**Product**
A floor-standing six-axis robot arm for arc welding.

**Who needs it**
- Integrators who equip welding cells for makers of vehicle frames, farm machines and steel furniture, and order from our catalogue.
- They need long seams reached from one standing place, with a torch line that does not snag on fixtures.

**Performance**
- Payload 12 kg, centred up to 80 mm beyond the tool's mounting face and 50 mm off its axis.
- Reach 2,010 mm, from the main axis to the wrist centre.
- Turning: base ±150°; shoulder and elbow 210° each in all; forearm ±160°; wrist ±120°; tool ±320°.
- Speed: at least 150°/s on the first three axes, 330°/s on the others.
- Repeatability ±0.1 mm.

**Size and mass**
- At most 270 kg.
- Foot within 500 × 500 mm; connectors within 480 mm behind the main axis, without their plugs.
- At most 210 mm wide at the wrist.

**Must fit**
- Floor: four M16 anchors on 280 × 380 mm.
- Torch mount: six M5 on a 75 mm circle, a 5 mm dowel and a 60 mm nose.
- Torch cable of 30 mm, bent no tighter than 90 mm radius with the wrist up to 100° down.
- Wire feeder on the arm: four M6 on 59 × 60 mm, 24 V, 4 A.
- Our separate control cabinet, which holds all drives. Its two plugs must not be interchangeable.

**Duty and safety**
- Two shifts, among spatter, grinding dust and splashes.
- Mechanical stops on the first three axes that halt the loaded arm from full speed, as ISO 10218-1 asks. A crash must not scrap the main structure.

**Volume and supply**
- 400 a year.
- We machine, grind, paint and assemble. Suppliers cover castings, forgings, weldments, sheet metal, extrusions, plastics, rubber, printing, heat treatment and drive components.

## Design

**What a 2 m reach does to the joints**

I split the reach as 220 mm shoulder offset, 750 mm lower arm, and a forearm 1,015 long and 230 above the elbow axis: 220 + 750 + √(1,015² + 230²) = 2,011 mm.

With estimated masses, the stretched arm loads the shoulder (J2) with lower arm 110, elbow 237, forearm 210, wrist 90 and payload 232 N m, about 880 N m. The elbow axis (J3) carries about 350 N m. The payload centre lies at most 184 mm from the wrist centre, so J5 holds 118 N × 0.184 m = 22 N m, plus 2 for the wrist itself.

**Decisions**

1. **J1: motor on the axis, cables rolling round it.** A hollow reducer would let the cables rise straight through. But four 13 mm trunks make a 31 mm bundle, so the 130 mm motor must move aside and drive through another gear pair with bearings of its own. I use a solid cycloidal reducer, 121 to 1, with the 3 kW motor on top. The trunks lie in a rotary energy chain with a 100 mm bend, 7.7 cable diameters. Floor 30 + bend 200 + chain 25 = 255 mm, which sets the drum's 258 mm height.

2. **J2 and J3: a drive at each joint.** A parallelogram would keep the J3 motor low, but cannot pass its dead centres, so it falls short of 210°. Motor and reducer at the elbow weigh 11.9 kg and cost J2 only 88 N m. J2 repeats J1's motor and reducer: rated 1,200 N m against 880. J3 has a 1.2 kW motor and a 126 to 1 reducer: rated 410 against 350. The reducers' own bearings carry the arm.

3. **Torch cable inside.** Hung outside, it would wrap round the forearm as J4 turns, and catch on fixtures. Inside, the narrowest bore is 42 mm, at the tool flange. J4 therefore needs a hollow strain-wave unit, bore 69. Its input turns at 400°/s × 30 = 2,000 rpm, so two tubes stand still in the bore: an aluminium tube of 50 bore for the torch cable, and a printed nylon guard with a covered channel for the wrist leads. A 400 W motor drives it by belt, 75 to 1 in all; 54 N m is rated against the wrist's 24.

4. **A fork for the wrist.** A single-sided wrist is simpler, but puts drive and bearing beside the cable on one side. Two cheeks leave the middle open, so the cable can swing up before it turns down into the wrist. I estimate bend radii of 98 mm at 105° down and 91 at 120°. J5's flat 50 to 1 unit sits in one cheek and a thin bearing in the other; over both caps the wrist is 2 × 93 = 186 mm wide. J5 is rated 27 N m against 24.

5. **J6: motor in the forearm.** On the tool axis it would block the cable. A gearhead, a belt and a bevel pair give 10 × 1.8 × 3.33 = 60 to 1. The payload asks 118 N × 0.05 m = 6 N m of 13 rated. The drive reverses at every weave, so its pulleys are clamped by cone locking sets and have grooves without play.

6. **Stops that give in one small piece.** At J1's full speed the stretched arm, with a 10 kg wire feeder 1.23 m out, holds about ½ × (163 + 15) kg m² × (3.05 rad/s)² = 830 J. A rigid stop would pass that shock to the castings. Each stop instead stays straight under its drive's peak torque and yields in a crash:
   - J1: a pin on 236 mm radius meets a steel blade at 2,900/0.236 = 12.3 kN. With a 42 mm lever, the 24 × 20 blade sees 269 MPa, below S355's yield. In a crash it folds at about 31 kN into a flared mouth. One of 35° would take only 31 × 42 × 0.61 = 795 J, so it opens 38° and takes 860. That covers the arm, but not the 130 J of J1's own rotor: see the trade-offs.
   - J2 backward: a 25 mm post bears 23 kN at a 34 mm lever, 508 MPa, against about 750 MPa yield. Forward, an aluminium cup crumples.
   - J3: two posts with 17 mm stems each bear 8.4 kN at a 35 mm lever, 610 MPa.

7. **Angles that survive a rebuild.** Round seats locate the drive outputs of J1 to J5 and the fork, and one diamond pin beside each sets its angle without fighting the seat. Pin holes or key notches mark zero on every axis. But the seats of J1, J2 and the fork only guide as yet: their play of up to 0.13 mm, at J2's pin 66 mm out, is 0.13/66 × 1,791 = 3.5 mm at the wrist. They must be given a close fit.

**Cables, power and grease**

- Two connectors of different sizes, 16 B and 10 B, cannot take each other's plugs.
- The trunks end in a distribution block on the turntable. A 20 mm harness loops past the shoulder, runs inside the lower arm and enters the elbow.
- The wrist leads lie in a free bow round the torch tube and wind half a turn either way.
- Fused cells in the connector box keep the encoder counts; their cover comes off alone.
- J1's old grease leaves by a hose to the front of the foot.

**Making 400 a year**

- Base and turntable: ductile iron, sand cast, for stiffness low down where mass costs the drives little.
- Lower arm, elbow, forearm tube, fork, wrist body and connector box: cored A356 castings. Machined faces carry about 3 mm of stock; outer walls have draft.
- Bearing carriers, shafts, flanges and wrist caps: turned; journals are ground. Arch covers: milled from aluminium plate.
- Stop pin and posts: 42CrMo4, quenched and tempered, the pin to 45 HRC and the posts to 28 so that they bend.
- Lids, motor plates and brackets: laser-cut sheet. Gaskets: 1 mm nitrile, squeezed to 0.8.
- Elbow side cover: moulded PC-ABS, with hood and screw bosses in one piece.
- Bought: motors with brakes, reducers, bearings, belts, pulleys, bevel gears, seals, energy chain, connectors and fasteners.

**Assembly and service**

1. Build the turntable with its J1 drive and chain; lower it onto the base while leading the trunks out at the rear. Bolt it from below.
2. Fit the J1 stop, the J2 drive, then J2's buffer, which overlaps the reducer's rim and must come off before it.
3. Fit the lower arm, then the elbow with its J3 and J4 drives built aside.
4. Add the forearm tube, then the finished fork and wrist. Draw the wrist leads through the empty bore.
5. Slide the guard tube half-way in over the leads, fit their clamp, push the guard tube home, then fit the rear covers and the torch tube.
6. Connect the harness, fill the grease, close the covers.

Wrist motors slide 2 mm either way: in to slip a belt on, out to tension it.

**Check against the brief**

| Target | Verdict |
|---|---|
| 12 kg at the stated offset | To be confirmed by weighing the arm's parts: by estimated masses and without the torch cable's own pull, J3 holds 375 of 410 N m with a wire feeder, and J5 24 of 27 |
| Reach 2,010 mm | Met, 2,011 |
| Turning ±150°, 210°, 210°, ±160°, ±120°, ±320° | Met: ±170°, 245°, 240°, ±180°, ±135°, ±360°; J5 with a 30 mm torch cable in it to be tested |
| Speeds 150 and 330°/s | Met by gearing: 170°/s or more on J1 to J3, 375°/s or more on J4 to J6 |
| Repeatability ±0.1 mm | To be tested, once the play and stretch of all drives are summed |
| 270 kg | Met by estimate, 238 |
| Foot 500 × 500 mm; connectors 480 mm | Met, 475 × 450 mm with the cable outlet at the rear; 427 mm behind the axis |
| Wrist 210 mm | Met, 186 |
| Floor, torch and feeder faces; plugs | Met: anchors on 280 × 380 mm; six M5 on 75 mm, 5 mm dowel, 60 mm nose; four M6 on 59 × 60 mm, 24 V by sockets for 4 A; 16 B and 10 B |
| Cable radius 90 mm at 100° down | Not shown yet: the estimated 98 mm at 105° has under a tenth to spare, so the cable's path must be worked out, then tested |
| Spatter, dust and splashes over two shifts | To be tested; covers over plugs and belts are sealed. Still to be worked out: the life of reducers, belts and cables, and a spatter guard for the plastic side cover |
| Stops | Missed in a J1 crash: stretched out, the arm and J1's rotor hold 960 J against the blade's 860, and with the arm upright the elbow's neck can twist. The stops themselves are sized by hand for the stretched arm with a feeder, and J1's can be set in steps; to be tested |
| 400 a year | The processes suit it; not costed |

**Trade-offs and open points**

Four required changes are not yet in the model: it still has the elbow neck that can twist, a J1 stop that takes too little energy, a short J2 cup, and loose seats at J1, J2 and the fork.

- A 30 mm cable limits J5 to 120° down, and needs 90 mm of slack between the cheeks.
- A J1 crash with the arm upright may permanently twist the elbow's neck, so the elbow is inspected after one. That misses the brief. The stop passes up to 31 kN × 0.236 m = 7.3 kN m, and with the arm upright most of it goes through the neck, whose pocket is open on one side. Before release, a closed neck, its joint with J3's hub and the tilting load on J3's reducer have to be worked out for this.
- J1's blade takes too little. J1's rotor, by estimate 3 kg and 72 mm across, turns at 3.05 × 121 = 369 rad/s and adds ½ × 0.0019 kg m² × 369² = 130 J to the arm's 830. Of these 960 J the blade takes 860; then it lies against its mouth, and the shock passes to the castings. Before release the mouth must open to 43°, for 31 × 42 × 0.75 = 977 J, and the post must grow wider, as only 5 mm of it would be left beside the mouth.
- J1's blade is fixed, but ISO 10218-1 asks for provision for adjustable stops on this axis. So lugs on the turntable hold four more sockets, 20° and 60° either side of the stop pin. A second pin, pressed into one of them, cuts that side's 170° to 150 or 110°; an M8 screw from above pushes it out again. Between these steps only the controller sets the range.
- J6's belt stretches by an estimated 7 arcmin at rated torque, 0.1 mm at 50 mm off the axis. Where the load changes between runs, that alone can use up the ±0.1 mm; if the drives' sum confirms it, the belt must be wider.
- J6's belt also runs when J5 turns; the controller cancels this. With both at full speed, J6's motor could need (600 × 3.33 + 375) × 18 / 6 = 7,100 rpm against its 6,000, so the controller holds J6 to 485°/s while J5 runs at full speed.
- A 10 kg wire feeder adds about 100 N m at J2 and 25 at J3. That makes 980 of 1,200 and 375 of 410; J3's margin is then under a tenth, so the parts it carries must be weighed. The stops are sized with it too: it adds ½ × 11.5 kg m² × (2.97 rad/s)² = 51 J to J2's 520 and ½ × 2.1 × 3.23² = 11 J to J3's 160. The motors' rotors add about 120 and 40 J more. With the arm's weight, that crumples the cup by 19 mm of its 25 mm hollow, which is close to folded solid, or bends J2's post by 14 mm and J3's by 15. The cup must therefore grow longer.
- The fork's thick places may hide small voids, so the first castings are X-rayed.

design.py (build123d, millimetres) builds the pieces and their assembly, and ends with product, the parts list, where each made piece names the folder of its shop programs. Its other words: bodies: what moves as one, the first standing still; joins: how the copies of a body hold; joints: a tree, each at 0 in the pose drawn; couples: gears, screws, belts and cables; cables: drawn only; order: each copy with the way it comes from, and how far; show: about six seconds of the product at work; stands: false if it is held, hung or bolted down; mounted: what a wall, door or bench holds; yearly: how many are made in a year; spec: the ratings, loads, sizes and flows of such a product; drives: what moves each axis; tools: tool points with their payload. Part 1 of 5:

FILE: design.py
"""Six-axis arc-welding robot: 12 kg payload, 2,010 mm reach, hollow forearm and wrist."""

import math
from dataclasses import dataclass, replace
from functools import cache

from build123d import *


# ---------------------------------------------------------------- axes and pose
SHOULDER_X, SHOULDER_Z = 220, 495
ARM_LENGTH, ELBOW_OFFSET, FOREARM_LENGTH = 750, 230, 1015
ARM_LEAN, FOREARM_RISE, WRIST_DROP = 25, 30, 75
RANGES = {"J1": (-170, 170), "J2": (-180, 65), "J3": (-95, 145), "J4": (-180, 180), "J5": (-60, 210), "J6": (-360, 360)}  # from this pose
OVERRUN = 2  # of J2 and J3, from the end of the range to the stop
STOCK = 3  # on every machined face of a casting
LEAD = 0.6  # lead-in of seats and spigots

FLIP = Rot(180, 0, 0)
ALONG = Plane((0, 0, 0), x_dir=(0, 1, 0), z_dir=(1, 0, 0)).location  # z along a link, x up, y to the arm's side
FLOOR = Location()
SIDE = Plane.XZ.location  # x forward, y up, z to the lower arm's side
REAR = Plane((0, 0, 0), x_dir=(0, -1, 0), z_dir=(-1, 0, 0)).location
SHOULDER = SIDE * Pos(SHOULDER_X, SHOULDER_Z)
ARM = SHOULDER * Rot(0, 0, 90 + ARM_LEAN)
ARM_TOP = ARM * Pos(ARM_LENGTH, 0)
ELBOW_HUB = ARM_TOP * Rot(0, 0, FOREARM_RISE - 90 - ARM_LEAN)
ELBOW = ELBOW_HUB * Pos(0, ELBOW_OFFSET)  # x is the fourth axis; the elbow, the fork and their covers are measured from here
ROLL = ELBOW * ALONG
PIVOT = ELBOW * Pos(FOREARM_LENGTH, 0)
WRIST = PIVOT * Rot(0, 0, -WRIST_DROP)
CROSS = WRIST * FLIP  # z along the cross shaft, toward the far cheek
TOOL = WRIST * ALONG


# ---------------------------------------------------------------- drawing helpers
def up(frame, z):
    """The face at height z that looks along the frame's z."""
    return frame * Pos(0, 0, z)


def down(frame, z):
    """The face at height z that looks against the frame's z; its y runs backward."""
    return frame * Pos(0, 0, z) * FLIP


def polar(r, angle, x=0, y=0):
    return x + r * math.cos(math.radians(angle)), y + r * math.sin(math.radians(angle))


def ring(pcd, count, start=0):
    return [polar(pcd / 2, start + 360 * k / count) for k in range(count)]


def grid(dx, dy, x=0, y=0):
    return [(x + i * dx / 2, y + j * dy / 2) for i, j in ((-1, -1), (1, -1), (1, 1), (-1, 1))]


def mirrored(points):
    """Points or circles as seen from the other side."""
    return [(p[0], -p[1], *p[2:]) for p in reversed(points)]


def rounded(*corners):
    """The circles that round a counter-clockwise polygon of (x, y, radius)."""
    circles = []
    for k, (x, y, r) in enumerate(corners):
        a, b = [(Vector(*corners[(k + step) % len(corners)][:2]) - Vector(x, y)).normalized() for step in (-1, 1)]
        centre = Vector(x, y) + (a + b) * (r / abs(a.cross(b).Z))
        circles.append((centre.X, centre.Y, math.copysign(r, b.cross(a).Z)))
    return circles


def box(x0, y0, x1, y1, r):
    return rounded((x0, y0, r), (x1, y0, r), (x1, y1, r), (x0, y1, r))


def grown(circles, by):
    return [(x, y, r + by) for x, y, r in circles]


def arcs(circles):
    """An outline is drawn like a belt round circles (x, y, r), counter-clockwise; a negative r is hollow.
    Gives each circle's arc as (centre, r, angle at its start, sweep); straight lines join the arcs."""
    normals = []
    for (x0, y0, r0), (x1, y1, r1) in zip(circles, circles[1:] + circles[:1]):
        normals.append(math.degrees(math.atan2(y1 - y0, x1 - x0) + math.asin((r0 - r1) / math.hypot(x1 - x0, y1 - y0))) - 90)
    return [((x, y), r, normals[k - 1], (normals[k] - normals[k - 1]) % 360 - 360 * (r < 0)) for k, (x, y, r) in enumerate(circles)]


def outline(circles, z=0):
    if len(circles) == 1:
        return Wire.make_circle(circles[0][2], Plane((*circles[0][:2], z)))
    bends = [[(*polar(r, start + sweep * t, *centre), z) for t in (0, 0.5, 1)] for centre, r, start, sweep in arcs(circles)]
    return Wire([edge for a, b in zip(bends, bends[1:] + bends[:1]) for edge in (Edge.make_three_point_arc(*a), Edge.make_line(a[2], b[0]))])


def shape(circles):
    return Face(outline(circles))


def prism(circles, z0, z1):
    return Solid.extrude(Face(outline(circles, z0)), (0, 0, z1 - z0))


def drafted(circles, *levels):
    """An outline carried through levels of (z, how much it has grown there)."""
    return Solid.make_loft([outline(grown(circles, by), z) for z, by in levels], ruled=True)


def softened(solid, r, *heights):
    """The solid with its edges at these heights rounded."""
    return solid.fillet(r, [e for z in heights for e in solid.edges().filter_by_position(Axis.Z, z - 0.01, z + 0.01)])


def broken(profile):
    """A half section (r, z); a third number breaks that corner by so much."""
    points = []
    for k, (r, z, *edge) in enumerate(profile):
        ways = [(Vector(*profile[(k + step) % len(profile)][:2]) - Vector(r, z)).normalized() * edge[0] for step in (-1, 1)] if edge else [Vector()]
        points += [(r + way.X, z + way.Y) for way in ways]
    return points


def section(profile):
    return Face(Wire.make_polygon([(r, 0, z) for r, z in broken(profile)]))


def turned(*profile):
    return Solid.revolve(section(profile), 360, Axis.Z)


def rod(d, z0, z1, x=0, y=0):
    return Solid.make_cylinder(d / 2, z1 - z0, Plane((x, y, z0)))


def smooth(points, z, like=None):
    """A closed curve through points, paced like another such curve so that the two loft cleanly."""
    pace, like = [0], like or points
    for a, b in zip(like, like[1:] + like[:1]):
        pace.append(pace[-1] + math.dist(a[:2], b[:2]))
    return Wire([Edge.make_spline([(*p[:2], z) for p in points], periodic=True, parameters=pace)])


# ---------------------------------------------------------------- machined features
PITCH = {3: 0.5, 4: 0.7, 5: 0.8, 6: 1, 8: 1.25, 10: 1.5, 12: 1.75}
CLEARANCE = {3: 3.4, 4: 4.5, 5: 5.5, 6: 6.6, 8: 9, 10: 11}
COUNTERBORE = {3: 6, 4: 8, 5: 10, 6: 12, 8: 15, 10: 18}
CAP_HEAD = {3: (5.5, 2.5), 4: (7, 3), 5: (8.5, 4), 6: (10, 5), 8: (13, 6), 10: (16, 8), 12: (18, 10)}  # ISO 4762: head, key
BUTTON_HEAD = {3: (5.7, 1.65, 2), 4: (7.6, 2.2, 2.5), 5: (9.5, 2.75, 3), 6: (10.5, 3.3, 4), 8: (14, 4.4, 5)}  # ISO 7380: head, height, key
SUNK_HEAD = {3: (6.72, 2), 4: (8.96, 2.5)}  # ISO 10642: head, key
WASHER = {5: (5.3, 10, 1), 8: (8.4, 16, 1.6), 10: (10.5, 20, 2)}  # ISO 7089, 300 HV: bore, outside, thick
ZERO_PIN, ZERO_NOTCH = 5, 4  # an axis is at zero when a pin drops into both its holes, or a key into both its notches


@dataclass
class Holes:
    """Holes drilled into a face, whose z points out of the metal."""
    name: str
    face: Location
    points: list
    d: float
    depth: float
    thread: float = 0  # tapped so deep
    pitch: float = 0
    through: bool = False
    reamed: bool = False
    sink: tuple = (0, 0)  # counterbore: across, deep
    cone: float = 0  # countersink: across
    above: float = 0  # metal that stands above the face

    def solids(self):
        r, (wide, deep) = self.d / 2, self.sink
        mouth = [(r, -deep), (wide / 2, -deep), (wide / 2, self.above)] if wide else [(r, r - self.cone / 2), (self.cone / 2, 0)] if self.cone else [(r, self.above)]
        hole = turned((0, -self.depth), (r, -self.depth), *mouth, (0, self.above))
        return [self.face * Pos(x, y) * hole for x, y in self.points]

    def from_behind(self):
        return replace(self, face=down(self.face, -self.depth), points=mirrored(self.points))


@dataclass
class Seat:
    """A round face or bore: all between the floor and this height above it is cut away."""
    name: str
    face: Location
    d: float
    height: float
    core: float = 0  # open so wide before this cut
    fit: bool = False  # finished to size, with a lead-in at its mouth
    spigot: float = 0  # left standing in its middle

    def solids(self):
        r, inner = self.d / 2, self.spigot / 2
        wall = [(r, self.height - LEAD), (r + LEAD, self.height)] if self.fit else [(r, self.height)]
        middle = [(inner - LEAD, self.height), (inner, self.height - LEAD)] if inner else [(0, self.height)]
        return [self.face * turned((inner, 0), (r, 0), *wall, *middle)]


@dataclass
class Pocket:
    """A milled face or pocket of any outline, cut away from the floor to this height."""
    name: str
    face: Location
    circles: list
    height: float

    def solids(self):
        return [self.face * prism(self.circles, 0, self.height)]


@dataclass
class Screws:
    """Like screws whose heads bear on one face; grip is what they pass before their thread holds."""
    name: str
    m: int
    length: int
    face: Location
    points: list
    grip: float
    standard: str = "ISO4762"

    @property
    def copies(self):
        return [f"{self.name}-{k + 1}" for k in range(len(self.points))]

    def placed(self):
        return [self.face * Pos(x, y) * make_screw(self.standard, self.m, self.length) for x, y in self.points]

    def clear(self, sunk=0, start=0, depth=None):
        """The clearance holes: counterbored by sunk, or in a piece that lies start below the heads."""
        wide = COUNTERBORE[self.m] if sunk else 0
        cone = SUNK_HEAD[self.m][0] if self.standard == "ISO10642" and not start else 0
        return Holes(self.name + "s", up(self.face, sunk - start), self.points, CLEARANCE[self.m], depth or self.grip + sunk - start, through=True, sink=(wide, sunk), cone=cone)

    def washers(self):
        return [self.face * Pos(x, y, -WASHER[self.m][2]) * make_ring(*WASHER[self.m]) for x, y in self.points]

    def under_washers(self, top=0):
        """The clearance holes of screws with washers, counterbored from a face that lies top above their threads."""
        _, wide, thick = WASHER[self.m]
        sink = (wide + 1, top + thick - self.grip) if top else (0, 0)
        return Holes(self.name + "s", up(self.face, sink[1] - thick), self.points, CLEARANCE[self.m], top or self.grip - thick, through=True, sink=sink)

    def spot_faces(self, d=0):
        """Flat seats for the heads on a cast face."""
        return Holes(self.name + " seats", self.face, self.points, d or COUNTERBORE[self.m], 0, above=STOCK)

    def tapped(self, through=0):
        thread = through or math.ceil(2 * (self.length - self.grip + 1.6 * PITCH[self.m])) / 2
        depth = through or thread + math.ceil(3.4 * PITCH[self.m]) / 2
        return Holes(self.name + "s", up(self.face, -self.grip), self.points, self.m, depth, thread=thread, through=bool(through))


def zero_notch(face, r0, r1, depth):
    """A notch along the x of a face."""
    return Pocket("zero notch", up(face, -depth), box(r0, -ZERO_NOTCH / 2, r1, ZERO_NOTCH / 2, 1.6), depth)


def zero_hole(face, at, depth, through=False, d=ZERO_PIN):
    return Holes("zero hole", face, [at], d, depth, through=through, reamed=True, above=1)


def sunk_port(face, at=(0, 0), through=0):
    """For a grease plug whose head lies under the face."""
    return Holes("grease port", face, [at], 8, through or 15.5, thread=through or 14, pitch=1, through=bool(through), sink=(14, 4.5), above=1)


def machine(features, frame=FLOOR):
    """Cuts these features, one after another, from the piece being built, which stands in this frame."""
    for feature in features:
        add([frame.inverse() * solid for solid in feature.solids()], mode=Mode.SUBTRACT, clean=False)


def threads(features, frame=FLOOR):
    ends = lambda f, x, y: [[round(v, 3) for v in (frame.inverse() * f.face * Pos(x, y, z)).position] for z in (0, -f.thread)]
    return [{"male": False, "d": f.d, "pitch": f.pitch or PITCH[f.d], **dict(zip(("from", "to"), ends(f, x, y)))} for f in features if getattr(f, "thread", 0) for x, y in f.points]


# ---------------------------------------------------------------- bought drives, in the usual sizes of their class
@dataclass(frozen=True)
class Servo:
    """An AC servo; its flange lies on z = 0 and its shaft points along +z."""
    size: int
    flange: int
    stator: int
    brake: int
    encoder: int
    pilot: tuple  # across, long
    shaft: tuple  # across, long
    pcd: int
    screw: int
    plug_behind: bool = False

    @property
    def length(self):
        return self.stator + self.brake + self.encoder

    @property
    def large(self):
        return self.size >= 100

    @property
    def key(self):
        """On its shaft: wide, high. The smallest servo's shaft is plain, and clamped in its gearhead."""
        return (6, 2.5) if self.large else (5, 2) if self.size == 60 else ()

    @property
    def plugs(self):
        """The mouths (x, z) of its keyed plugs, which look along -x. A small servo has one for power, brake and encoder together."""
        if self.large:
            return [(-0.92 * self.size, -0.8 * self.stator), (-0.6 * self.size, self.encoder * 0.55 - self.length)]
        return [(-SMALL_PLUG[0] / 2, -self.length - SMALL_PLUG[2] / 2) if self.plug_behind else (-0.42 * self.size - SMALL_PLUG[2], self.encoder / 2 - self.length)]


LARGE_SERVO = Servo(130, 14, 150, 52, 43, (110, 5), (22, 50), 145, 8)
J3_SERVO = Servo(100, 10, 102, 38, 30, (95, 3), (19, 40), 115, 6)
J4_SERVO = Servo(60, 8, 65, 31, 20, (50, 3), (14, 30), 70, 4)
J5_SERVO = Servo(60, 8, 49, 31, 20, (50, 3), (14, 30), 70, 4, True)
J6_SERVO = Servo(40, 6, 48, 26, 18, (30, 2), (8, 14), 46, 3, True)
SMALL_PLUG = (16, 14, 12)
GEARHEAD = {"size": 42, "length": 32, "pilot": 26, "shaft": (10, 19), "pcd": 34, "ratio": 10}


@dataclass(frozen=True)
class Cycloid:
    """A two-stage cycloidal reducer with its motor flange; the case seats on z = 0 and the carrier looks along +z."""
    servo: Servo
    ratio: int
    flange: tuple  # across, thick
    body: tuple  # across, up to
    pilot: int  # length of the body toward the motor
    carrier: tuple  # across, up to
    case_screws: tuple  # circle, count, thread, length
    output_screws: tuple  # circle, count, thread
    dowel: tuple  # a diamond pin, as the carrier's rim centres: across, long
    plate: int  # thickness of the motor flange under the case screws
    boss: tuple  # of the motor flange: across, long
    seal: tuple
    plug_circle: int

    @property
    def motor_z(self):
        return -self.plate - self.boss[1]

    def holding(self, name, frame):
        pcd, count, m, length = self.case_screws
        return Screws(name, m, length, up(frame, self.flange[1]), ring(pcd, count, 180 / count), self.flange[1] + self.plate)

    def driving(self, name, frame, grip, length):
        pcd, count, m = self.output_screws
        return Screws(name, m, length, up(frame, self.carrier[1] + grip), ring(pcd, count, 180 / count), grip)

    def motor_screws(self, name, frame):
        s = self.servo
        return Screws(name, s.screw, {8: 25, 6: 20}[s.screw], down(frame, self.motor_z - s.flange), ring(s.pcd, 4, 45), s.flange)

    def draw_bolt(self, name, frame):
        return Screws(name, 6, 40, up(frame, INPUT_TIP + DRAW_RING[2]), [(0, 0)], INPUT_TIP + DRAW_RING[2] - self.motor_z - self.servo.shaft[1])

    def grease_ports(self, frame):
        deep = -self.motor_z - self.pilot - GREASE_ROOM
        return Holes("grease ports", down(frame, self.motor_z), ring(self.plug_circle, 2, 90), 8, deep + 3.5, thread=deep + 2, pitch=1)

    @property
    def dowel_deep(self):
        return self.dowel[1] / 2 + 2

    def dowel_hole(self, face):
        return Holes("dowel hole", face, [(self.output_screws[0] / 2, 0)], self.dowel[0], self.dowel_deep, reamed=True)

    def dowel_place(self, frame):
        return frame * Pos(self.output_screws[0] / 2, 0, self.carrier[1] - self.dowel_deep)


LARGE = Cycloid(LARGE_SERVO, 121, (221, 24), (186, 62), 10, (160, 68), (204, 16, 10, 60), (132, 16, 10), (8, 20), 20, (176, 18), (40, 62, 7), 152)
SMALL = Cycloid(J3_SERVO, 126, (159, 20), (118, 52), 8, (100, 57), (148, 16, 6, 50), (78, 12, 8), (6, 16), 18, (136, 10), (30, 47, 7), 115)
INPUT_TIP, GREASE_ROOM, CARRIER_SEAT = 40, 3, 3
CORD, THIN_CORD, FACE_RING = 2, 1.5, 50  # O-rings
GROOVE = (2.7, 1.5)  # for the thicker cord: wide, deep
DRAW_RING, PLUG_RING = (6.2, 10, 1), (8.2, 12, 1)  # copper sealing rings DIN 7603: bore, outside, thick
FIT = 0.03  # a spigot is so much under its bore
K5, M5, N7 = 0.01, 0.024, 0.025  # a thin bearing sits so tight on a slow shaft, on a fast one, and in its aluminium bore
DIAMOND_LAND, DIAMOND_NECK, P6 = 1, 0.5, 0.02  # of a diamond pin: the width of its lands, how far below the joint its relief begins, and its shank's oversize
EASY = 0.1  # play of the large milled seats, which only guide a piece onto its screws

J1_SEAT, J2_SEAT, J3_SEAT = 310, 30, 35  # the faces that the motor flanges lie on
J1 = down(FLOOR, J1_SEAT - LARGE.plate)
J2, J2_OUT = up(SHOULDER, J2_SEAT + LARGE.plate), up(ARM, J2_SEAT + LARGE.plate)
J3, J3_OUT = up(ELBOW_HUB, J3_SEAT + SMALL.plate) * Rot(0, 0, 210), up(ARM_TOP, J3_SEAT + SMALL.plate)
J1_CASE, J2_CASE, J3_CASE = LARGE.holding("J1 case screw", J1), LARGE.holding("J2 case screw", J2), SMALL.holding("J3 case screw", J3)
J1_OUTPUT = LARGE.driving("J1 output screw", J1, 15, 30)
J2_OUTPUT = LARGE.driving("J2 output screw", J2_OUT, 11 + WASHER[10][2], 30)  # washers spread the heads' load on the aluminium arm
J3_OUTPUT = SMALL.driving("J3 output screw", J3_OUT, 20 + WASHER[8][2], 35)
J1_MOTOR, J2_MOTOR, J3_MOTOR = LARGE.motor_screws("J1 motor screw", J1), LARGE.motor_screws("J2 motor screw", J2), SMALL.motor_screws("J3 motor screw", J3)
J1_DRAW, J2_DRAW, J3_DRAW = LARGE.draw_bolt("J1 draw bolt", J1), LARGE.draw_bolt("J2 draw bolt", J2), SMALL.draw_bolt("J3 draw bolt", J3)


@dataclass(frozen=True)
class Belt:
    """An HTD belt, 9 wide, from a motor's pulley at the origin to the driven one on +x. Its round teeth are drawn with straight flanks"""
    pitch: int
    teeth: int
    small: int
    large: int

    @property
    def radii(self):
        return self.small * self.pitch / math.tau, self.large * self.pitch / math.tau

    @property
    def form(self):
        """Back outside the pitch line, land inside it, depth and width of a tooth."""
        return {3: (0.8, 0.38, 1.15, 1.8), 5: (1.15, 0.57, 2.05, 3)}[self.pitch]

    @property
    def centres(self):
        (r1, r2), c = self.radii, self.teeth * self.pitch / 2
        for _ in range(30):
            a = math.asin((r2 - r1) / c)
            c = (self.teeth * self.pitch - math.pi * (r1 + r2) - 2 * a * (r2 - r1)) / (2 * math.cos(a))
        return c

    @property
    def slant(self):
        return math.degrees(math.asin((self.radii[1] - self.radii[0]) / self.centres))

    def point(self, s, out):
        """The point s along the pitch line, counter-clockwise from where the belt leaves the small pulley."""
        (r1, r2), a, c = self.radii, self.slant, self.centres
        run, wrap = c * math.cos(math.radians(a)), r2 * math.radians(180 + 2 * a)
        if s < run:
            return polar(s, -a, *polar(r1 + out, -90 - a))
        if s < run + wrap:
            return polar(r2 + out, -90 - a + math.degrees((s - run) / r2), c)
        if s < 2 * run + wrap:
            return polar(s - run - wrap, 180 + a, *polar(r2 + out, 90 + a, c))
        return polar(r1 + out, 90 + a + math.degrees((s - 2 * run - wrap) / r1))

    def pulley(self, frame, large):
        """Where a pulley stands, turned so that the belt's teeth lie in its grooves."""
        start = self.centres * math.cos(math.radians(self.slant)) * large
        return frame * Pos(self.centres * large, 0) * Rot(0, 0, -90 - self.slant + math.degrees((self.pitch / 2 - start % self.pitch) / self.radii[large]))


BELT_WIDTH, PULLEY_WIDTH = 9, 11
J4_BELT, J5_BELT, J6_BELT = Belt(5, 85, 24, 60), Belt(3, 204, 30, 48), Belt(5, 152, 20, 36)

# ---------------------------------------------------------------- base
FOOT, FOOT_WAIST, FOOT_THICK, FOOT_SEAT = 225, 209, 20, 21.5  # half widths over the lugs and between them; heights of foot and bolt seats
FOOT_RELIEF = (4, box(-120, 196, 120, 229, 10.5))  # under the waists: high, outline
DRUM_R, DRUM_TOP, DRUM_WALL = 208, 258, 9
DRUM_FLOOR = 30  # carries the pedestal, and with it the arm's whole tilting moment
LIP_D, LIP_HIGH, LIP_GAP = 395, 6, 1.5  # the drum's lip rises inside the turntable's skirt, a labyrinth against dust
J1_ZERO, J1_NOTCH = Rot(0, 0, -79), (201, 216, 6)  # in the rims of drum and turntable: from, to, high
PEDESTAL_R = 90
PEDESTAL_TOP = J1_SEAT - LARGE.plate - LARGE.carrier[1] + CARRIER_SEAT
ANCHORS, ANCHOR_D = grid(280, 380), 18
LIFTING_POINTS, EYE_THREAD, EYE_SEAT = grid(370, 370), 12, 30  # for eye bolts DIN 580 M12, which come out once the robot stands
FLOOR_DOWELS = [(0, -175), (0, 175)]  # a robot that is refitted keeps its taught seams
DRAIN, DRAIN_HOSE = up(ALONG, 211) * Pos(0, 16), 8  # J1's old grease leaves under its carrier, by a hose through the floor
BOX_X, BOX_HALF, BOX_LOW, BOX_HIGH = -250, 90, 19, 153
BOX_GRIP, GLAND_PLATE_THICK = 12, 3  # the plate lies between base and box
GASKET, SQUEEZED = 1, 0.8  # under every cover, as cut and as fitted
BOX_FLANGE = BOX_GRIP - GLAND_PLATE_THICK - SQUEEZED
WINDOW = box(-52, 42, 52, 132, 12)  # for the trunk cables
POST_TOP, POST_HALF = 231, 42
# The stop plate is a blade of soft steel whose foot lies in a slot of the post, under a cover. In a crash it folds into the slot's flared mouth, and so takes up the arm's energy
STOP_PLATE, STOP_FOOT = (24, 160, 260, 20), (38, 13)  # wide, from, to, thick; its foot: wide, high
STOP_HINGE, STOP_FOLD, STOP_PLAY = 205, 38, 0.2  # where the slot flares, and by how many degrees
STOP_COVER, STOP_COVER_THICK = box(2 - POST_HALF, BOX_HIGH + 3, POST_HALF - 2, POST_TOP, 4), 4
STOP_PAD = (20, 26, 12)  # polyurethane, bonded to both flanks of the blade, for a touch at low speed
# The four trunks lie side by side in a rotary energy chain. Its lower run rests on the drum's floor, its upper run hangs on the turntable, and the bend between them rolls half as far as J1 turns
TRUNK_D, TRUNK_PITCH = 13, 14.5
CHAIN_R, CHAIN_BEND, CHAIN, CHAIN_ROOM = 155, 100, (70, 25), (60, 17)  # radii in plan and of the bend; wide and high, outside and inside
CHAIN_TURN, CHAIN_RUN, CHAIN_LINKS = 25, 105, (11, 6)  # where the bend begins and the length of each run, in degrees; links of a run and of half the bend
CHAIN_END, CHAIN_MIDDLE = CHAIN_TURN + CHAIN_RUN, DRUM_FLOOR + CHAIN[1] / 2 + CHAIN_BEND
CHAIN_EAR_R, CHAIN_HEAD_TOP = 112, 270
CHAIN_FOOT_SCREWS = Screws("Chain foot screw", 6, 30, down(FLOOR, DRUM_FLOOR - 20), mirrored([polar(CHAIN_EAR_R, CHAIN_END - back) for back in (5, 20)]), 20)
CHAIN_HEAD_SCREWS = Screws("Chain head screw", 6, 16, down(FLOOR, CHAIN_HEAD_TOP - 4), mirrored([polar(CHAIN_R + out, CHAIN_END + 6) for out in (-15, 15)]), 4)
LUG_THICK, LOCK_WASHER, TERMINAL_WASHER = 1, (5.1, 9.2, 1.2), (8.1, 14.8, 2)  # DIN 127 B M5 and M8


def earth_screw(name, face, x, y, sleeve=0):
    grip = sleeve + LUG_THICK + LOCK_WASHER[2]
    return Screws(name, 5, 10 + sleeve, up(face, grip), [(x, y)], grip)


# The base is earthed from inside the box, through a brass sleeve that stands on its bare iron. A terminal on the far side of the foot takes the installer's second earth lead
EARTH_SLEEVE, TERMINAL_AT = (5.3, 10, 20), (-195, 132)  # bore, outside, long
BASE_EARTH_SCREW = earth_screw("Base earth screw", up(REAR, -BOX_X), 64, 103, EARTH_SLEEVE[2])
TERMINAL_GRIP = WASHER[8][2] + TERMINAL_WASHER[2]
TERMINAL_SCREW = Screws("Earth terminal screw", 8, 16, up(FLOOR, FOOT_SEAT + TERMINAL_GRIP), [TERMINAL_AT], TERMINAL_GRIP)
FOOT_LUG = [(-FOOT, -FOOT, 60), (-105, -FOOT, 60), (-65, -FOOT_WAIST, 60), (65, -FOOT_WAIST, 60), (105, -FOOT, 60)]
FOOT_OUTLINE = rounded(*[(*polar(math.hypot(x, y), math.degrees(math.atan2(y, x)) + turn), r) for turn in (0, 90, 180, 270) for x, y, r in FOOT_LUG])
BOX_SCREWS = Screws("Box screw", 6, 20, up(REAR, BOX_GRIP - BOX_X), grid(128, 62, 0, 103), BOX_GRIP)
STOP_SCREWS = Screws("Stop plate screw", 8, 16, up(REAR, -BOX_X), [(-30, 213), (30, 213)], STOP_COVER_THICK, "ISO7380")
STOP_COVER_PLACE = up(REAR, -BOX_X - STOP_COVER_THICK)
STOP_PLATE_PLACE = up(STOP_COVER_PLACE, -STOP_PLATE[3])
STOP_FOOT_OUTLINE = box(-STOP_FOOT[0] / 2, STOP_PLATE[1], STOP_FOOT[0] / 2, STOP_PLATE[1] + STOP_FOOT[1], 5.5)
STOP_SLOT = box(-STOP_PLATE[0] / 2, STOP_PLATE[1], STOP_PLATE[0] / 2, POST_TOP, 5.5)
STOP_FLARE = [(STOP_PLATE[0] / 2 + rise * math.tan(math.radians(STOP_FOLD)), STOP_HINGE + rise, 5.5) for rise in (-8, POST_TOP - STOP_HINGE + 12)]
STOP_MOUTH = rounded(*STOP_FLARE, *[(-x, y, r) for x, y, r in reversed(STOP_FLARE)])
UNDERSIDE = Pocket("underside", down(FLOOR, 0), box(BOX_X - 25, -FOOT - 25, FOOT + 25, FOOT + 25, 45), STOCK)
BASE_UNDER_CUTS = [
    UNDERSIDE, *[Pocket("relief under a waist", down(Rot(0, 0, turn), FOOT_RELIEF[0]), FOOT_RELIEF[1], FOOT_RELIEF[0]) for turn in (0, 90, 180)],
    Holes("floor dowel holes", down(FLOOR, 0), FLOOR_DOWELS, 10, 16, reamed=True), Holes("lifting threads", down(FLOOR, 0), LIFTING_POINTS, EYE_THREAD, FOOT_SEAT, thread=FOOT_SEAT, through=True),
    CHAIN_FOOT_SCREWS.clear(sunk=DRUM_FLOOR - CHAIN_FOOT_SCREWS.grip)]
DRAIN_PORT = Holes("seat of the drain fitting", J1_OUTPUT.face, [(0, 0)], COUNTERBORE[10], 0, above=STOCK)
BASE_INNER_CUTS = [J1_OUTPUT.spot_faces(), DRAIN_PORT]
BASE_TOP_CUTS = [
    Holes("anchor seats", up(FLOOR, FOOT_SEAT), ANCHORS, 36, 0, above=STOCK), Holes("seats of the eye bolts", up(FLOOR, FOOT_SEAT), LIFTING_POINTS, EYE_SEAT + 2, 0, above=STOCK),
    Holes("anchor holes", up(FLOOR, FOOT_SEAT), ANCHORS, ANCHOR_D, FOOT_SEAT + 1, through=True),
    Holes("bare seat of the earth terminal", up(FLOOR, FOOT_SEAT), [TERMINAL_AT], 24, 0, above=STOCK), TERMINAL_SCREW.tapped(),
    Seat("top of the lip", up(FLOOR, DRUM_TOP + LIP_HIGH), 2 * DRUM_R + 4, STOCK, core=2 * DRUM_R - 34),
    Seat("drum rim", up(FLOOR, DRUM_TOP), 2 * DRUM_R + 24, LIP_HIGH, spigot=LIP_D), zero_notch(up(J1_ZERO, DRUM_TOP), *J1_NOTCH),
    Seat("pedestal top", up(FLOOR, PEDESTAL_TOP), 2 * PEDESTAL_R + 6, STOCK),
    Seat("seat of the J1 carrier", up(FLOOR, PEDESTAL_TOP - CARRIER_SEAT), LARGE.carrier[0] + EASY, CARRIER_SEAT, fit=True),
    replace(J1_OUTPUT.clear(), face=up(J1_OUTPUT.face, STOCK), depth=J1_OUTPUT.grip + STOCK).from_behind(), LARGE.dowel_hole(up(FLOOR, PEDESTAL_TOP - CARRIER_SEAT)),
    Holes("drain thread", up(FLOOR, PEDESTAL_TOP - CARRIER_SEAT), [(0, 0)], 8, J1_OUTPUT.grip + STOCK, thread=J1_OUTPUT.grip + STOCK, pitch=1, through=True)]
BASE_FRONT_CUTS = [Holes("way of the drain hose", DRAIN, [(0, 0)], 11, 127, through=True, sink=(18, 0), above=STOCK), Holes("thread of the drain", DRAIN, [(0, 0)], 12, 11, thread=11, pitch=1)]
BASE_REAR_CUTS = [
    Pocket("box face", up(REAR, -BOX_X), box(-BOX_HALF - 25, -25, BOX_HALF + 25, POST_TOP + 25, 33), 6),
    Pocket("seat of the stop cover", STOP_COVER_PLACE, box(-POST_HALF - 8, BOX_HIGH + 2, POST_HALF + 8, POST_TOP + 8, 6.5), STOP_COVER_THICK + 0.5),
    *[Pocket(name + " for the stop plate", STOP_PLATE_PLACE, grown(room, STOP_PLAY), STOP_PLATE[3]) for name, room in (("mouth", STOP_MOUTH), ("slot", STOP_SLOT), ("notch", STOP_FOOT_OUTLINE))],
    BOX_SCREWS.tapped(), STOP_SCREWS.tapped(), BASE_EARTH_SCREW.tapped()]
BASE_CUTS = BASE_TOP_CUTS + BASE_UNDER_CUTS + BASE_INNER_CUTS + BASE_REAR_CUTS + BASE_FRONT_CUTS

# ---------------------------------------------------------------- connector box
PANEL_TILT, PANEL_HIGH, PANEL_THICK, BOX_WALL = 14, 134, 4, 5
BOX_END = BOX_X - GLAND_PLATE_THICK
BOX_MOUTH = Pos(-371, 0, 110) * Rot(0, PANEL_TILT, 0) * REAR
PANEL = up(BOX_MOUTH, SQUEEZED)
BOX_OPENING = box(-72, -55, 72, 59, 8)
PANEL_SCREWS = Screws("Panel screw", 4, 10, up(PANEL, PANEL_THICK), [(x, y) for x in (-81, 81) for y in (-52, 0, 52)], PANEL_THICK + SQUEEZED, "ISO7380")
SOCKET_WIDE, SOCKET_HIGH, SOCKET_FLANGE = 43, 29, 4


@dataclass(frozen=True)
class Socket:
    """A heavy-duty bulkhead connector of the B series, with pins, at its place on the panel."""
    at: tuple
    long: int  # over its flange
    pins: tuple  # across, along, thick

    @property
    def place(self):
        return up(PANEL, PANEL_THICK) * Pos(*self.at)

    @property
    def holes(self):
        return grid(32, self.long - 10)

    def rectangle(self, wide, shorter, r=3):
        return box(-wide / 2, (shorter - self.long) / 2, wide / 2, (self.long - shorter) / 2, r)

    @property
    def cutout(self):
        return self.rectangle(35, 33)


SOCKETS = POWER_SOCKET, SIGNAL_SOCKET = Socket((-42, 6), 113, (4, 10, 2.5)), Socket((42, 14), 93, (6, 7, 1.6))  # sizes 16 B and 10 B: neither takes the other's plug
SOCKET_SCREWS = Screws("Socket screw", 4, 8, up(PANEL, PANEL_THICK + SOCKET_FLANGE), [(s.at[0] + x, s.at[1] + y) for s in SOCKETS for x, y in s.holes], SOCKET_FLANGE)
HATCH = BOX_MOUTH * Pos(-BOX_HALF - 3, 0, -47) * Rot(0, -90, 0)  # of the backup cells, in the far side; the glands are tightened through it
HATCH_OUTLINE, HATCH_WINDOW, HATCH_BOSS = box(-33, -62, 33, 62, 6), box(-22, -53, 22, 53, 4), 13  # bosses so deep keep its threads blind
HATCH_COVER = up(HATCH, SQUEEZED)
HATCH_SCREWS = Screws("Battery cover screw", 4, 12, up(HATCH_COVER, PANEL_THICK), grid(56, 80), PANEL_THICK + SQUEEZED, "ISO7380")
BOARD_SIZE, BOARD_HOLES, BOARD_SPACER = (40, 100, 1.6), grid(32, 92), 5
BOARD_CORNER, BOARD_PLUG = 2, (0, -41)
CELL_X, CELL_PLUS = 9, -17  # the plus ends of its two holders
HOLDER_PEGS = [(x + across, CELL_PLUS + along) for x in (-CELL_X, CELL_X) for across, along in ((-6, 2.75), (6, 49.25))]
BOARD = down(HATCH_COVER, -BOARD_SPACER)
BOARD_SCREWS = Screws("Board screw", 3, 10, up(BOARD, BOARD_SIZE[2]), BOARD_HOLES, BOARD_SIZE[2] + BOARD_SPACER)
PANEL_HOLES, HATCH_HOLES = [PANEL_SCREWS.clear(), SOCKET_SCREWS.tapped(PANEL_THICK)], [HATCH_SCREWS.clear(), BOARD_SCREWS.tapped(PANEL_THICK).from_behind()]
PANEL_OUTLINE = box(-BOX_HALF, -PANEL_HIGH / 2, BOX_HALF, PANEL_HIGH / 2, 3)
PANEL_CUTOUTS = [[(s.at[0] + x, s.at[1] + y, r) for x, y, r in s.cutout] for s in SOCKETS]


@dataclass(frozen=True)
class Gland:
    """A cable gland, and the ways (x, y, across) in which its seal grips cables."""
    thread: int
    spanner: int
    high: int
    ways: tuple


TRUNK_GLAND, GLAND_POINTS = Gland(25, 30, 30, ((0, 0, TRUNK_D),)), [(x, y) for x in (24, -24) for y in (108, 66)]  # from the chain's innermost trunk, the signal trunk, outward
GLANDS = [up(REAR, GLAND_PLATE_THICK - BOX_X) * Pos(*p) for p in GLAND_POINTS]
GLAND_THREAD, GLAND_NUT = 9, (32, 6)  # long; across flats, thick
GLAND_PLATE = box(1 - BOX_HALF, BOX_LOW, BOX_HALF - 1, BOX_HIGH, 3)
GLAND_CUTOUTS = [[(*p, TRUNK_GLAND.thread / 2 + 0.2)] for p in GLAND_POINTS]
SLEEVE_WAY = Holes("way of the earth sleeve", up(BOX_SCREWS.face, STOCK), BASE_EARTH_SCREW.points, EARTH_SLEEVE[1] + 1, BOX_GRIP + STOCK, through=True)
GLAND_PLATE_HOLES, BOX_GASKET_HOLES = [BOX_SCREWS.clear(start=BOX_FLANGE), SLEEVE_WAY], [BOX_SCREWS.clear(), SLEEVE_WAY]
EARTH_SCREW = earth_screw("Earth screw", BOX_SCREWS.face, -62, 103)
BOX_CUTS = [
    Pocket("face toward the base", down(REAR, SQUEEZED - BOX_END), mirrored(box(-BOX_HALF - 16, BOX_LOW - 16, BOX_HALF + 16, BOX_HIGH + 16, 33)), 7),
    Pocket("panel face", BOX_MOUTH, box(-BOX_HALF - 16, -PANEL_HIGH / 2 - 16, BOX_HALF + 16, PANEL_HIGH / 2 + 16, 33), 6),
    PANEL_SCREWS.tapped(), BOX_SCREWS.spot_faces(), BOX_SCREWS.clear(depth=BOX_FLANGE).from_behind(), replace(SLEEVE_WAY, depth=BOX_FLANGE + STOCK).from_behind(),
    Pocket("hatch face", HATCH, box(-50, -80, 50, 80, 33), STOCK), HATCH_SCREWS.tapped(),
    replace(EARTH_SCREW.spot_faces(19), face=BOX_SCREWS.face), replace(EARTH_SCREW.tapped(BOX_FLANGE + STOCK), face=up(BOX_SCREWS.face, STOCK)).from_behind()]

# ---------------------------------------------------------------- turntable
TABLE_Z, DECK_Z = DRUM_TOP + 2, 336
TABLE_PROFILE = [(205, TABLE_Z - STOCK), (204, 275), (201, 289), (196, 300), (160, 326)]
DISH_PROFILE = [(196, TABLE_Z - 8), (195, 274), (188, 295), (160, 315), (120, 315), (115, J1_SEAT - STOCK)]
# z, rear, widest place, front, half width
COWL = [(310, -158, 10, 170, 169), (328, -144, 10, 178, 155), (346, -135, 10, 205, 138), (376, -120, 12, 232, 117), (416, -100, 15, 248, 104), (470, -76, 22, 250, 97), (535, -52, 34, 245, 89), (616, -24, 55, 230, 76)]
WELL = [(DECK_Z, -129, 10, 135, 135), (376, -110, 12, 108, 107), (416, -91, 15, 84, 95), (470, -78, 18, 71, 88), (535, -74, 22, 71, 81), (640, -72, 25, 72, 74)]
WELL_TOE = rounded((80, DECK_Z + 1.5, 5), (168, DECK_Z + 1.5, 6), (146, 357, 30), (80, 415, 5))  # hollows the neck under the shoulder
COWL_EDGE = [(-135, 402), (-101, 416), (-35, 455), (41, 530), (90, 577), (165, 608)]
HORN_END = box(-119, 70, -60, 130, 3)  # blunts the horns of the cowl
RING_R, RING_FAR, RING_HOLLOW, SCOOP_R = 137, -45, 120, 141
SHELF_LOW, SHELF_FLOOR, SHELF_TOP, LID_THICK = 266, 274, 322, 4
SHELF = rounded((-135, 82, 8), (-192, 82, 40), (-250, 62, 30), (-276, 34, 14), (-276, -34, 14), (-250, -62, 30), (-192, -82, 40), (-135, -82, 8))
LID = rounded((-152, 82, 8), (-192, 82, 40), (-250, 62, 30), (-276, 34, 14), (-276, -34, 14), (-250, -62, 30), (-192, -82, 40), (-152, -82, 8))
SHELF_ROOM = rounded((-158, 62, 10), (-240, 56, 20), (-260, 0, 30), (-240, -56, 20), (-158, -62, 10))
LID_SCREWS = Screws("Lid screw", 4, 12, up(FLOOR, SHELF_TOP + SQUEEZED + LID_THICK), [(-166, 72), (-264, 30), (-264, -30), (-166, -72)], SQUEEZED + LID_THICK, "ISO10642")
LID_GASKET_HOLES = [LID_SCREWS.clear(start=LID_THICK - 1)]
# The distribution block is screwed to the shelf's floor. The trunks are potted into it from below, and two plugs go into it from above
BLOCK, BLOCK_HEAD, BLOCK_FOOT, BLOCK_DECK = box(-244, -36, -160, 36, 8), box(-190, -36, -160, 36, 8), 6, 12
BLOCK_SCREWS = Screws("Block screw", 5, 14, up(FLOOR, SHELF_FLOOR + BLOCK_FOOT), grid(22, 88, -217), BLOCK_FOOT)
TRUNK_ENDS, TRUNK_RISE = [(-168 - 5 * k, -27 + 18 * k) for k in range(4)], 4 * TRUNK_D  # they turn up to it on this radius
HARNESS_D, HARNESS_EXIT = 20, (-218, 299)  # the arm harness leaves the shelf on the near side, the leads of J1 and J2 on the far side
HOOD, HOOD_Y, HOOD_SCREW_PITCH = (48, 28, 28), 20, 40
HOOD_KEYING = rounded((-15, -9, 2), (15, -9, 2), (12, 9, 2), (-12, 9, 2))
HOODS = [Pos(HARNESS_EXIT[0], s * HOOD_Y, SHELF_FLOOR + BLOCK_DECK) * Rot(0, 0, 90 - 90 * s) for s in (-1, 1)]
HOOD_SCREWS = Screws("Plug screw", 3, 35, up(FLOOR, SHELF_FLOOR + BLOCK_DECK + HOOD[2]), grid(HOOD_SCREW_PITCH, 2 * HOOD_Y, HARNESS_EXIT[0]), HOOD[2])
OUTLET_D, OUTLET_FROM, OUTLET_TO = 28, 56, 76  # both outlets are open to the lid, so that plug, cable and bush lift out together
OUTLET_RIB = (18, 9, 4.2)  # holds each bush along its cable: reach from the middle, wide, corner
MOTOR_LEADS = [(5.8, 0, 11), (0, 7.8, 7), (-5.8, 0, 11), (0, -7.8, 7)]  # in their bush: x, z, across
TIGHT = 0.03  # stop pins and posts are ground so much over their reamed sockets
PIN_X, PIN_TOP, STOP_PIN = 236, 264, (18, 26, 28)  # across, in its socket, out of it
SPARE_PINS = [polar(PIN_X, a) for a in (-60, -20, 20, 60)]  # a second stop pin in one of these sockets cuts J1's range on that side to 110 or 150 degrees
SPARE_LUGS = (160, 244, 99), (96, 140, 223)  # each stands out on both sides: x from and to, half its width
PIN_LUG = rounded((185, PIN_TOP - STOCK, 6), (PIN_X + 16, PIN_TOP - STOCK, 4), (PIN_X + 16, 293, 9), (215, 301, 40), (185, 302, 6))
PAD_SIDE, BRACKET_THICK = 207, 5
CLAMP_AXIS, CLAMP_EARS, CLAMP_FOOT = 32, 56, 25  # height of its bore, pitch of its screws, height of its ears
RIM_CLAMP = SIDE * Pos(0, 299, PAD_SIDE + BRACKET_THICK) * Rot(0, 0, 20)
BRACKET = rounded((-83, 262, 3), (24, 262, 3), (24, 290, 10), (6, 335, 8), (-20, 335, 8), (-24, 297, 4), (-83, 297, 3))
BRACKET_SCREWS = Screws("Bracket screw", 6, 12, up(SIDE, PAD_SIDE + BRACKET_THICK), [(-70, 279), (-40, 279)], BRACKET_THICK, "ISO7380")
# One fin on the lower arm stops J2 both ways: backward at a sleeved post, which bends in a crash, and forward at an aluminium cup on a cast lug, which crumples
J2_POST_R, J2_POST_ANGLE, J2_POST_SEAT = 131, 178, 66
J2_POST, J2_BUFFER = (25, 50, 46), (48, 26)  # across, in its socket, out of it; the sleeve on its tip: outside, long
J2_BUFFER_SEAT = J2_POST_SEAT + J2_POST[2] - J2_BUFFER[1]
J2_POST_AT = polar(J2_POST_R, J2_POST_ANGLE)
J2_POST_ROOM = rounded((-146, -11, 6.5), (-137, -24, 6.5), (-111, -24, 6.5), (-111, 25, 6.5), (-146, 25, 6.5))
STRETCH = 1  # a polyurethane sleeve's bore is so much under its post, as sold
CRUSH_CUP, CUP_R, CUP_SEAT, CUP_Z = (24, 28, 3), 128, -18, 101  # across, long, wall; the middle of its foot on the lug
CUP_PROFILE = [(0, 0), (CRUSH_CUP[0] / 2, 0, 0.3), (CRUSH_CUP[0] / 2, CRUSH_CUP[1], 1), (0, CRUSH_CUP[1])]  # the fold starts at the chamfer
CUP_CUTS = [Seat("hollow", up(FLOOR, CRUSH_CUP[2]), CRUSH_CUP[0] - 2 * CRUSH_CUP[2], CRUSH_CUP[1] - CRUSH_CUP[2])]
STOP_LUG_ANGLE, STOP_LUG_TOP, STOP_LUG_STEP = 254, 118, 85
STOP_LUG_PLACE, STOP_LUG = SHOULDER * Rot(0, 0, STOP_LUG_ANGLE), [(124, -40, 8), (141, -46, 15), (148, -12, 15), (119, -1, 4)]
J2_ZERO_R, J2_ZERO_ANGLE = 133, 153  # on the arm; with the arm upright it lies over the stop lug
EYE_PAD = SHOULDER * Pos(0, RING_R + 1, 9) * Rot(-90, 0, 0)


def clamp_screws(name, frame, length):
    return Screws(name, 5, length, up(frame, CLAMP_FOOT), [(0, -CLAMP_EARS / 2), (0, CLAMP_EARS / 2)], CLAMP_FOOT)


def rib_of_bush(play=0):
    reach, wide, corner = OUTLET_RIB
    return grown(box(0, -wide / 2, reach, wide / 2, corner), play)


RIM_CLAMP_SCREWS = clamp_screws("Rim clamp screw", RIM_CLAMP, 30)
BRACKET_HOLES = [BRACKET_SCREWS.clear(), RIM_CLAMP_SCREWS.tapped(BRACKET_THICK)]
TABLE_UNDER_CUTS = [
    Seat("rim", down(FLOOR, TABLE_Z), 430, STOCK, core=384),
    Seat("face of the J1 motor flange", down(FLOOR, J1_SEAT), 236, STOCK, core=165),
    Seat("bore of the J1 motor flange", down(FLOOR, DECK_Z + 1), LARGE.boss[0] + EASY, DECK_Z + 1 - J1_SEAT, core=LARGE.boss[0] - 2 * STOCK, fit=True),
    J1_CASE.tapped(),
    Seat("rebate for the drum's lip", down(FLOOR, TABLE_Z + LIP_HIGH), LIP_D + 2 * LIP_GAP, LIP_HIGH, core=384), zero_notch(down(J1_ZERO, TABLE_Z), *J1_NOTCH),
    Pocket("underside of the pin's lug", down(FLOOR, PIN_TOP), box(207, -36, PIN_X + 28, 36, 10.5), STOCK),
    Holes("sockets of the stop pins", down(FLOOR, PIN_TOP), [(PIN_X, 0), *SPARE_PINS], *STOP_PIN[:2], reamed=True),
    Holes("bosses of the chain's head", down(FLOOR, CHAIN_HEAD_TOP), CHAIN_HEAD_SCREWS.points, 20, 0, above=STOCK), CHAIN_HEAD_SCREWS.tapped()]
TABLE_SIDE_CUTS = [
    Seat("face of the J2 motor flange", up(SHOULDER, J2_SEAT), 224, STOCK, core=165),
    Seat("bore of the J2 motor flange", up(SHOULDER, -1), LARGE.boss[0] + EASY, J2_SEAT + 1, core=LARGE.boss[0] - 2 * STOCK, fit=True),
    J2_CASE.tapped(),
    Seat("room for the buffer", up(SHOULDER, J2_BUFFER_SEAT - 2) * Pos(*J2_POST_AT), J2_BUFFER[0] + 4, 14),
    Pocket("room for the post to bend", up(SHOULDER, J2_POST_SEAT), J2_POST_ROOM, J2_BUFFER_SEAT - J2_POST_SEAT),
    Holes("socket of the stop post", up(SHOULDER, J2_POST_SEAT), [J2_POST_AT], *J2_POST[:2], reamed=True),
    Pocket("top of the stop lug", up(STOP_LUG_PLACE, STOP_LUG_TOP), grown(STOP_LUG, 7), STOCK),
    Pocket("seat of the crush cup", up(STOP_LUG_PLACE, STOP_LUG_STEP), box(104, CUP_SEAT, 180, 22, 10.5), STOP_LUG_TOP - STOP_LUG_STEP),
    zero_hole(up(SHOULDER, STOP_LUG_TOP), polar(J2_ZERO_R, J2_ZERO_ANGLE + 90), 10), zero_notch(up(SHOULDER, STOP_LUG_TOP) * Rot(0, 0, J2_ZERO_ANGLE + 90), J2_ZERO_R + 5, 168, 1.5),
    Pocket("pads on the rim", up(SIDE, PAD_SIDE), box(-92, 250, 62, 306, 11), 9),
    BRACKET_SCREWS.tapped(),
    Holes("threads for a cable clip", up(SIDE, PAD_SIDE), [(38, 272), (38, 288)], 5, 8.5, thread=7),
    Holes("harness outlets", up(SIDE, 80), [HARNESS_EXIT], OUTLET_D, 160, through=True)]

TABLE_LID_CUTS = [
    Pocket("seat of the lid", up(FLOOR, SHELF_TOP), box(-290, -96, -151, 96, 10.5), 14), LID_SCREWS.tapped(),
    Pocket("mouths of the outlets", up(FLOOR, HARNESS_EXIT[1]), box(HARNESS_EXIT[0] - OUTLET_D / 2, -95, HARNESS_EXIT[0] + OUTLET_D / 2, 95, 8.5), SHELF_TOP - HARNESS_EXIT[1]),
    *[Pocket("groove for a bush's rib", up(FLOOR, HARNESS_EXIT[1]) * Pos(HARNESS_EXIT[0], s * (OUTLET_FROM + OUTLET_TO) / 2), rib_of_bush(0.1), SHELF_TOP - HARNESS_EXIT[1]) for s in (-1, 1)],
    Pocket("floor of the shelf", up(FLOOR, SHELF_FLOOR), grown(SHELF_ROOM, -1.5), STOCK), BLOCK_SCREWS.tapped(SHELF_FLOOR - SHELF_LOW),
    Holes("threads to push out a second stop pin", up(FLOOR, 302), SPARE_PINS, 8, 13, thread=12, through=True, above=1),
    Holes("lifting thread", EYE_PAD, [(0, 0)], EYE_THREAD, 26, thread=23, sink=(EYE_SEAT, 0), above=STOCK + 1)]
TURNTABLE_CUTS = TABLE_UNDER_CUTS + TABLE_SIDE_CUTS + TABLE_LID_CUTS

# ---------------------------------------------------------------- lower arm
ARM_INNER, ARM_WIDEST, ARM_OUTER, ARM_WALL, RECESS_FLOOR = 122, 150, 215, 7, 142
HUB_R, TOP_R = 125, 97
# along, across, width of the bevel toward the outer face, and toward the inner
ARM_OUTLINE = [*[(*polar(HUB_R, a), 10, 12) for a in (120, 150, 180, 210, 240)], (0, -HUB_R, 16, 12), (58, -112, 24, 12), (120, -89, 32, 14), (210, -69, 37, 16), (300, -55, 37, 16), (390, -45, 35, 16),
               (480, -40, 30, 16), (570, -43, 19, 14), (640, -56, 11, 12), (690, -77, 9, 12), *[(*polar(TOP_R, a, ARM_LENGTH), 10, 12) for a in (-90, -55, -20, 15, 50, 83)],
               (680, 108, 11, 16), (585, 122, 12, 20), (480, 133, 12, 28), (380, 140, 12, 36), (280, 143, 12, 42), (180, 143, 12, 40), (90, 137, 11, 26), (5, 126, 10, 14)]
ARM_GROOVE = [(-30, 107), (20, 112), (87, 116), (199, 104), (297, 85), (414, 57), (499, 28), (598, -14), (655, -44), (690, -62)]
LOW_RECESS, TOP_RECESS = [(0, 0, 88), (110, 27, 36)], [(ARM_LENGTH, 0, 69), (664, 25, 33)]
LOW_CLAMP_R, LOW_CLAMP_ANGLE, TOP_CLAMP_R, TOP_CLAMP_ANGLE = 93, 14, 63, 164
LOW_CAP_PLACE, TOP_CAP_PLACE = up(ARM, RECESS_FLOOR) * Rot(0, 0, LOW_CLAMP_ANGLE), up(ARM_TOP, RECESS_FLOOR) * Rot(0, 0, TOP_CLAMP_ANGLE)
LOW_CLAMP, TOP_CLAMP = [place * Pos(r, 0) * Rot(0, 0, 180) for place, r in ((LOW_CAP_PLACE, LOW_CLAMP_R), (TOP_CAP_PLACE, TOP_CLAMP_R))]
ARM_PADS, PAD_HIGH = [[(216, 65), (223, 30)], [(578, 67), (567, 34)]], 4  # for clips of the welding cable
HUB_LUGS = (-9, 18, 70, 83)
CAP_THICK, LOW_CAP_D, TOP_CAP_D = 3, 164, 116
LOW_CAP_SCREWS = Screws("Shoulder cap screw", 3, 8, up(LOW_CAP_PLACE, CAP_THICK), ring(90, 3, 60), CAP_THICK, "ISO10642")
TOP_CAP_SCREWS = Screws("Elbow cap screw", 3, 8, up(TOP_CAP_PLACE, CAP_THICK), ring(44, 3, 60), CAP_THICK, "ISO10642")
LOW_CLAMP_SCREWS, TOP_CLAMP_SCREWS = clamp_screws("Lower clamp screw", LOW_CLAMP, 35), clamp_screws("Upper clamp screw", TOP_CLAMP, 35)
J2_FACE, J3_FACE = J2_SEAT + LARGE.plate + LARGE.carrier[1], J3_SEAT + SMALL.plate + SMALL.carrier[1]
J3_STOP_R, J3_STOP_ANGLES, J3_POST_SEAT = 119, (46, 18), 38
# The stop posts of J3 are slender over their whole length, under their sleeves, and bend in a crash
POST_COLLAR, POST_LENGTH, POST_SHANK, BUFFER = (24, 2), 52, (20, 36), (17, 28, 48)  # collar and shank: across, long; sleeve: bore, outside, long
J3_ZERO_R, J3_ZERO_ANGLE = 115, 179  # in the tip of the fin; with the forearm square to the arm it lies over a lug of the elbow
ARM_EARTH_SCREW = earth_screw("Arm earth screw", LOW_CLAMP, -38, 0)  # under the harness


def notched_cap(d, clamp_r):
    """A cap's outline, notched round the harness clamp on its x, so that it comes off by its own screws."""
    half, floor = 23, clamp_r - 24
    horn = math.sqrt((d / 2 - 1.9) ** 2 - (half + 2) ** 2)
    return [(0, 0, d / 2), (horn, -half - 2, 2), (floor + 3, 3 - half, -3), (floor + 3, half - 3, -3), (horn, half + 2, 2)]


def subtended(length, r):
    return math.degrees(math.asin(length / r))


def stop_fin(hub, r0, r1, start, end):
    """The outline of a fin that runs round a hub between two angles."""
    corner = lambda r, angle, way: (*polar(r, angle + way * subtended(2, r), hub), 2)
    return [corner(r0 + 2.1, start, 1), corner(r1 - 1.9, start, 1), (hub, 0, r1), corner(r1 - 1.9, end, -1), corner(r0 + 2.1, end, -1), (hub, 0, -r0)]


LOW_CAP, TOP_CAP = notched_cap(LOW_CAP_D, LOW_CLAMP_R), notched_cap(TOP_CAP_D, TOP_CLAMP_R)
J2_FIN_ENDS = (STOP_LUG_ANGLE - 360 + subtended(CUP_SEAT + CRUSH_CUP[1], CUP_R - CRUSH_CUP[0] / 2) - RANGES["J2"][0] + OVERRUN - 90 - ARM_LEAN,
               J2_POST_ANGLE - subtended(J2_BUFFER[0] / 2, J2_POST_R) - RANGES["J2"][1] - OVERRUN - 90 - ARM_LEAN)
J3_FIN_ENDS = [(angle + FOREARM_RISE - 90 - ARM_LEAN + limit + way * (OVERRUN + subtended(BUFFER[1] / 2, J3_STOP_R))) % 360 for angle, limit, way in zip(J3_STOP_ANGLES, RANGES["J3"][::-1], (1, -1))]
J2_FIN_TIP, J3_FIN_TIP = 88, 60
STOP_FINS = [(stop_fin(0, 100, 139, *J2_FIN_ENDS), J2_FIN_TIP), (stop_fin(ARM_LENGTH, 107, 123, *J3_FIN_ENDS), J3_FIN_TIP)]  # on the arm's inner face, and rooted in its hollow
ZERO_TAB, ZERO_TAB_Z = box(112, -9, 139, 15, 3), (132, 162)
HUBS = (ARM, J2_FACE), (ARM_TOP, J3_FACE)
GREASE_OUTLETS = [sunk_port(up(hub, RECESS_FLOOR)) for hub, _ in HUBS]  # under the caps: new grease is pushed through the reducer from its motor flange
ARM_CUTS = [
    Seat("shoulder boss", down(ARM, J2_FACE - CARRIER_SEAT), 184, STOCK),
    Seat("seat of the J2 carrier", down(ARM, J2_FACE), LARGE.carrier[0] + EASY, CARRIER_SEAT, fit=True), replace(LARGE.dowel_hole(down(ARM, J2_FACE)), depth=J2_OUTPUT.grip - 4),
    Seat("elbow boss", down(ARM_TOP, J3_FACE - CARRIER_SEAT), 122, STOCK),
    Seat("seat of the J3 carrier", down(ARM_TOP, J3_FACE), SMALL.carrier[0], CARRIER_SEAT, fit=True), SMALL.dowel_hole(down(ARM_TOP, J3_FACE)),
    Pocket("floor of the lower recess", up(ARM, RECESS_FLOOR), grown(LOW_RECESS, -4.5), STOCK),
    Pocket("floor of the upper recess", up(ARM, RECESS_FLOOR), grown(TOP_RECESS, -4.5), STOCK),
    *GREASE_OUTLETS, *[Holes("grease passage", up(hub, RECESS_FLOOR), [(0, 0)], 6, RECESS_FLOOR - face, through=True) for hub, face in HUBS],
    zero_hole(down(ARM, ZERO_TAB_Z[0]), polar(J2_ZERO_R, -J2_ZERO_ANGLE), ZERO_TAB_Z[1] - ZERO_TAB_Z[0], True), zero_hole(down(ARM_TOP, J3_FIN_TIP), polar(J3_ZERO_R, -J3_ZERO_ANGLE), 12),
    J2_OUTPUT.under_washers(RECESS_FLOOR - J2_FACE), J3_OUTPUT.under_washers(RECESS_FLOOR - J3_FACE),
    LOW_CAP_SCREWS.tapped(), TOP_CAP_SCREWS.tapped(), LOW_CLAMP_SCREWS.tapped(), TOP_CLAMP_SCREWS.tapped(), ARM_EARTH_SCREW.tapped(),
    Holes("threads in the pads", up(ARM, ARM_OUTER + PAD_HIGH), ARM_PADS[0] + ARM_PADS[1], 6, PAD_HIGH + ARM_WALL + 1, thread=PAD_HIGH + ARM_WALL + 1, through=True, above=1),
    Pocket("gate face", up(ARM, 134), box(-HUB_R - 24, -32, 2 - HUB_R, 32, 10.5), 50)]  # a flat where the runner was

# ---------------------------------------------------------------- elbow and fourth axis
BARREL_REAR, BARREL_FRONT = 120, 298
BARREL = [(86, BARREL_REAR - STOCK), (86, 195), (83, 240), (80, 272), (77, BARREL_FRONT + STOCK)]
NECK = [(0, -ELBOW_OFFSET, 95), (-169, 138, 490), (254, -62, 25), (176, -48, 15), (32, 0, -136)]
NECK_NEAR, NECK_FAR = J3_SEAT - STOCK, -35
NECK_POCKET = [(114, -218, 14), (224, -106, 14), (170, -106, 14), (114, -156, 14)]  # open to the far side, between two stout walls that take the forearm's sideways swing
SIDE_BOX = rounded((123, -84, 26), (276, -84, 48), (276, 64, 36), (123, 64, 32))
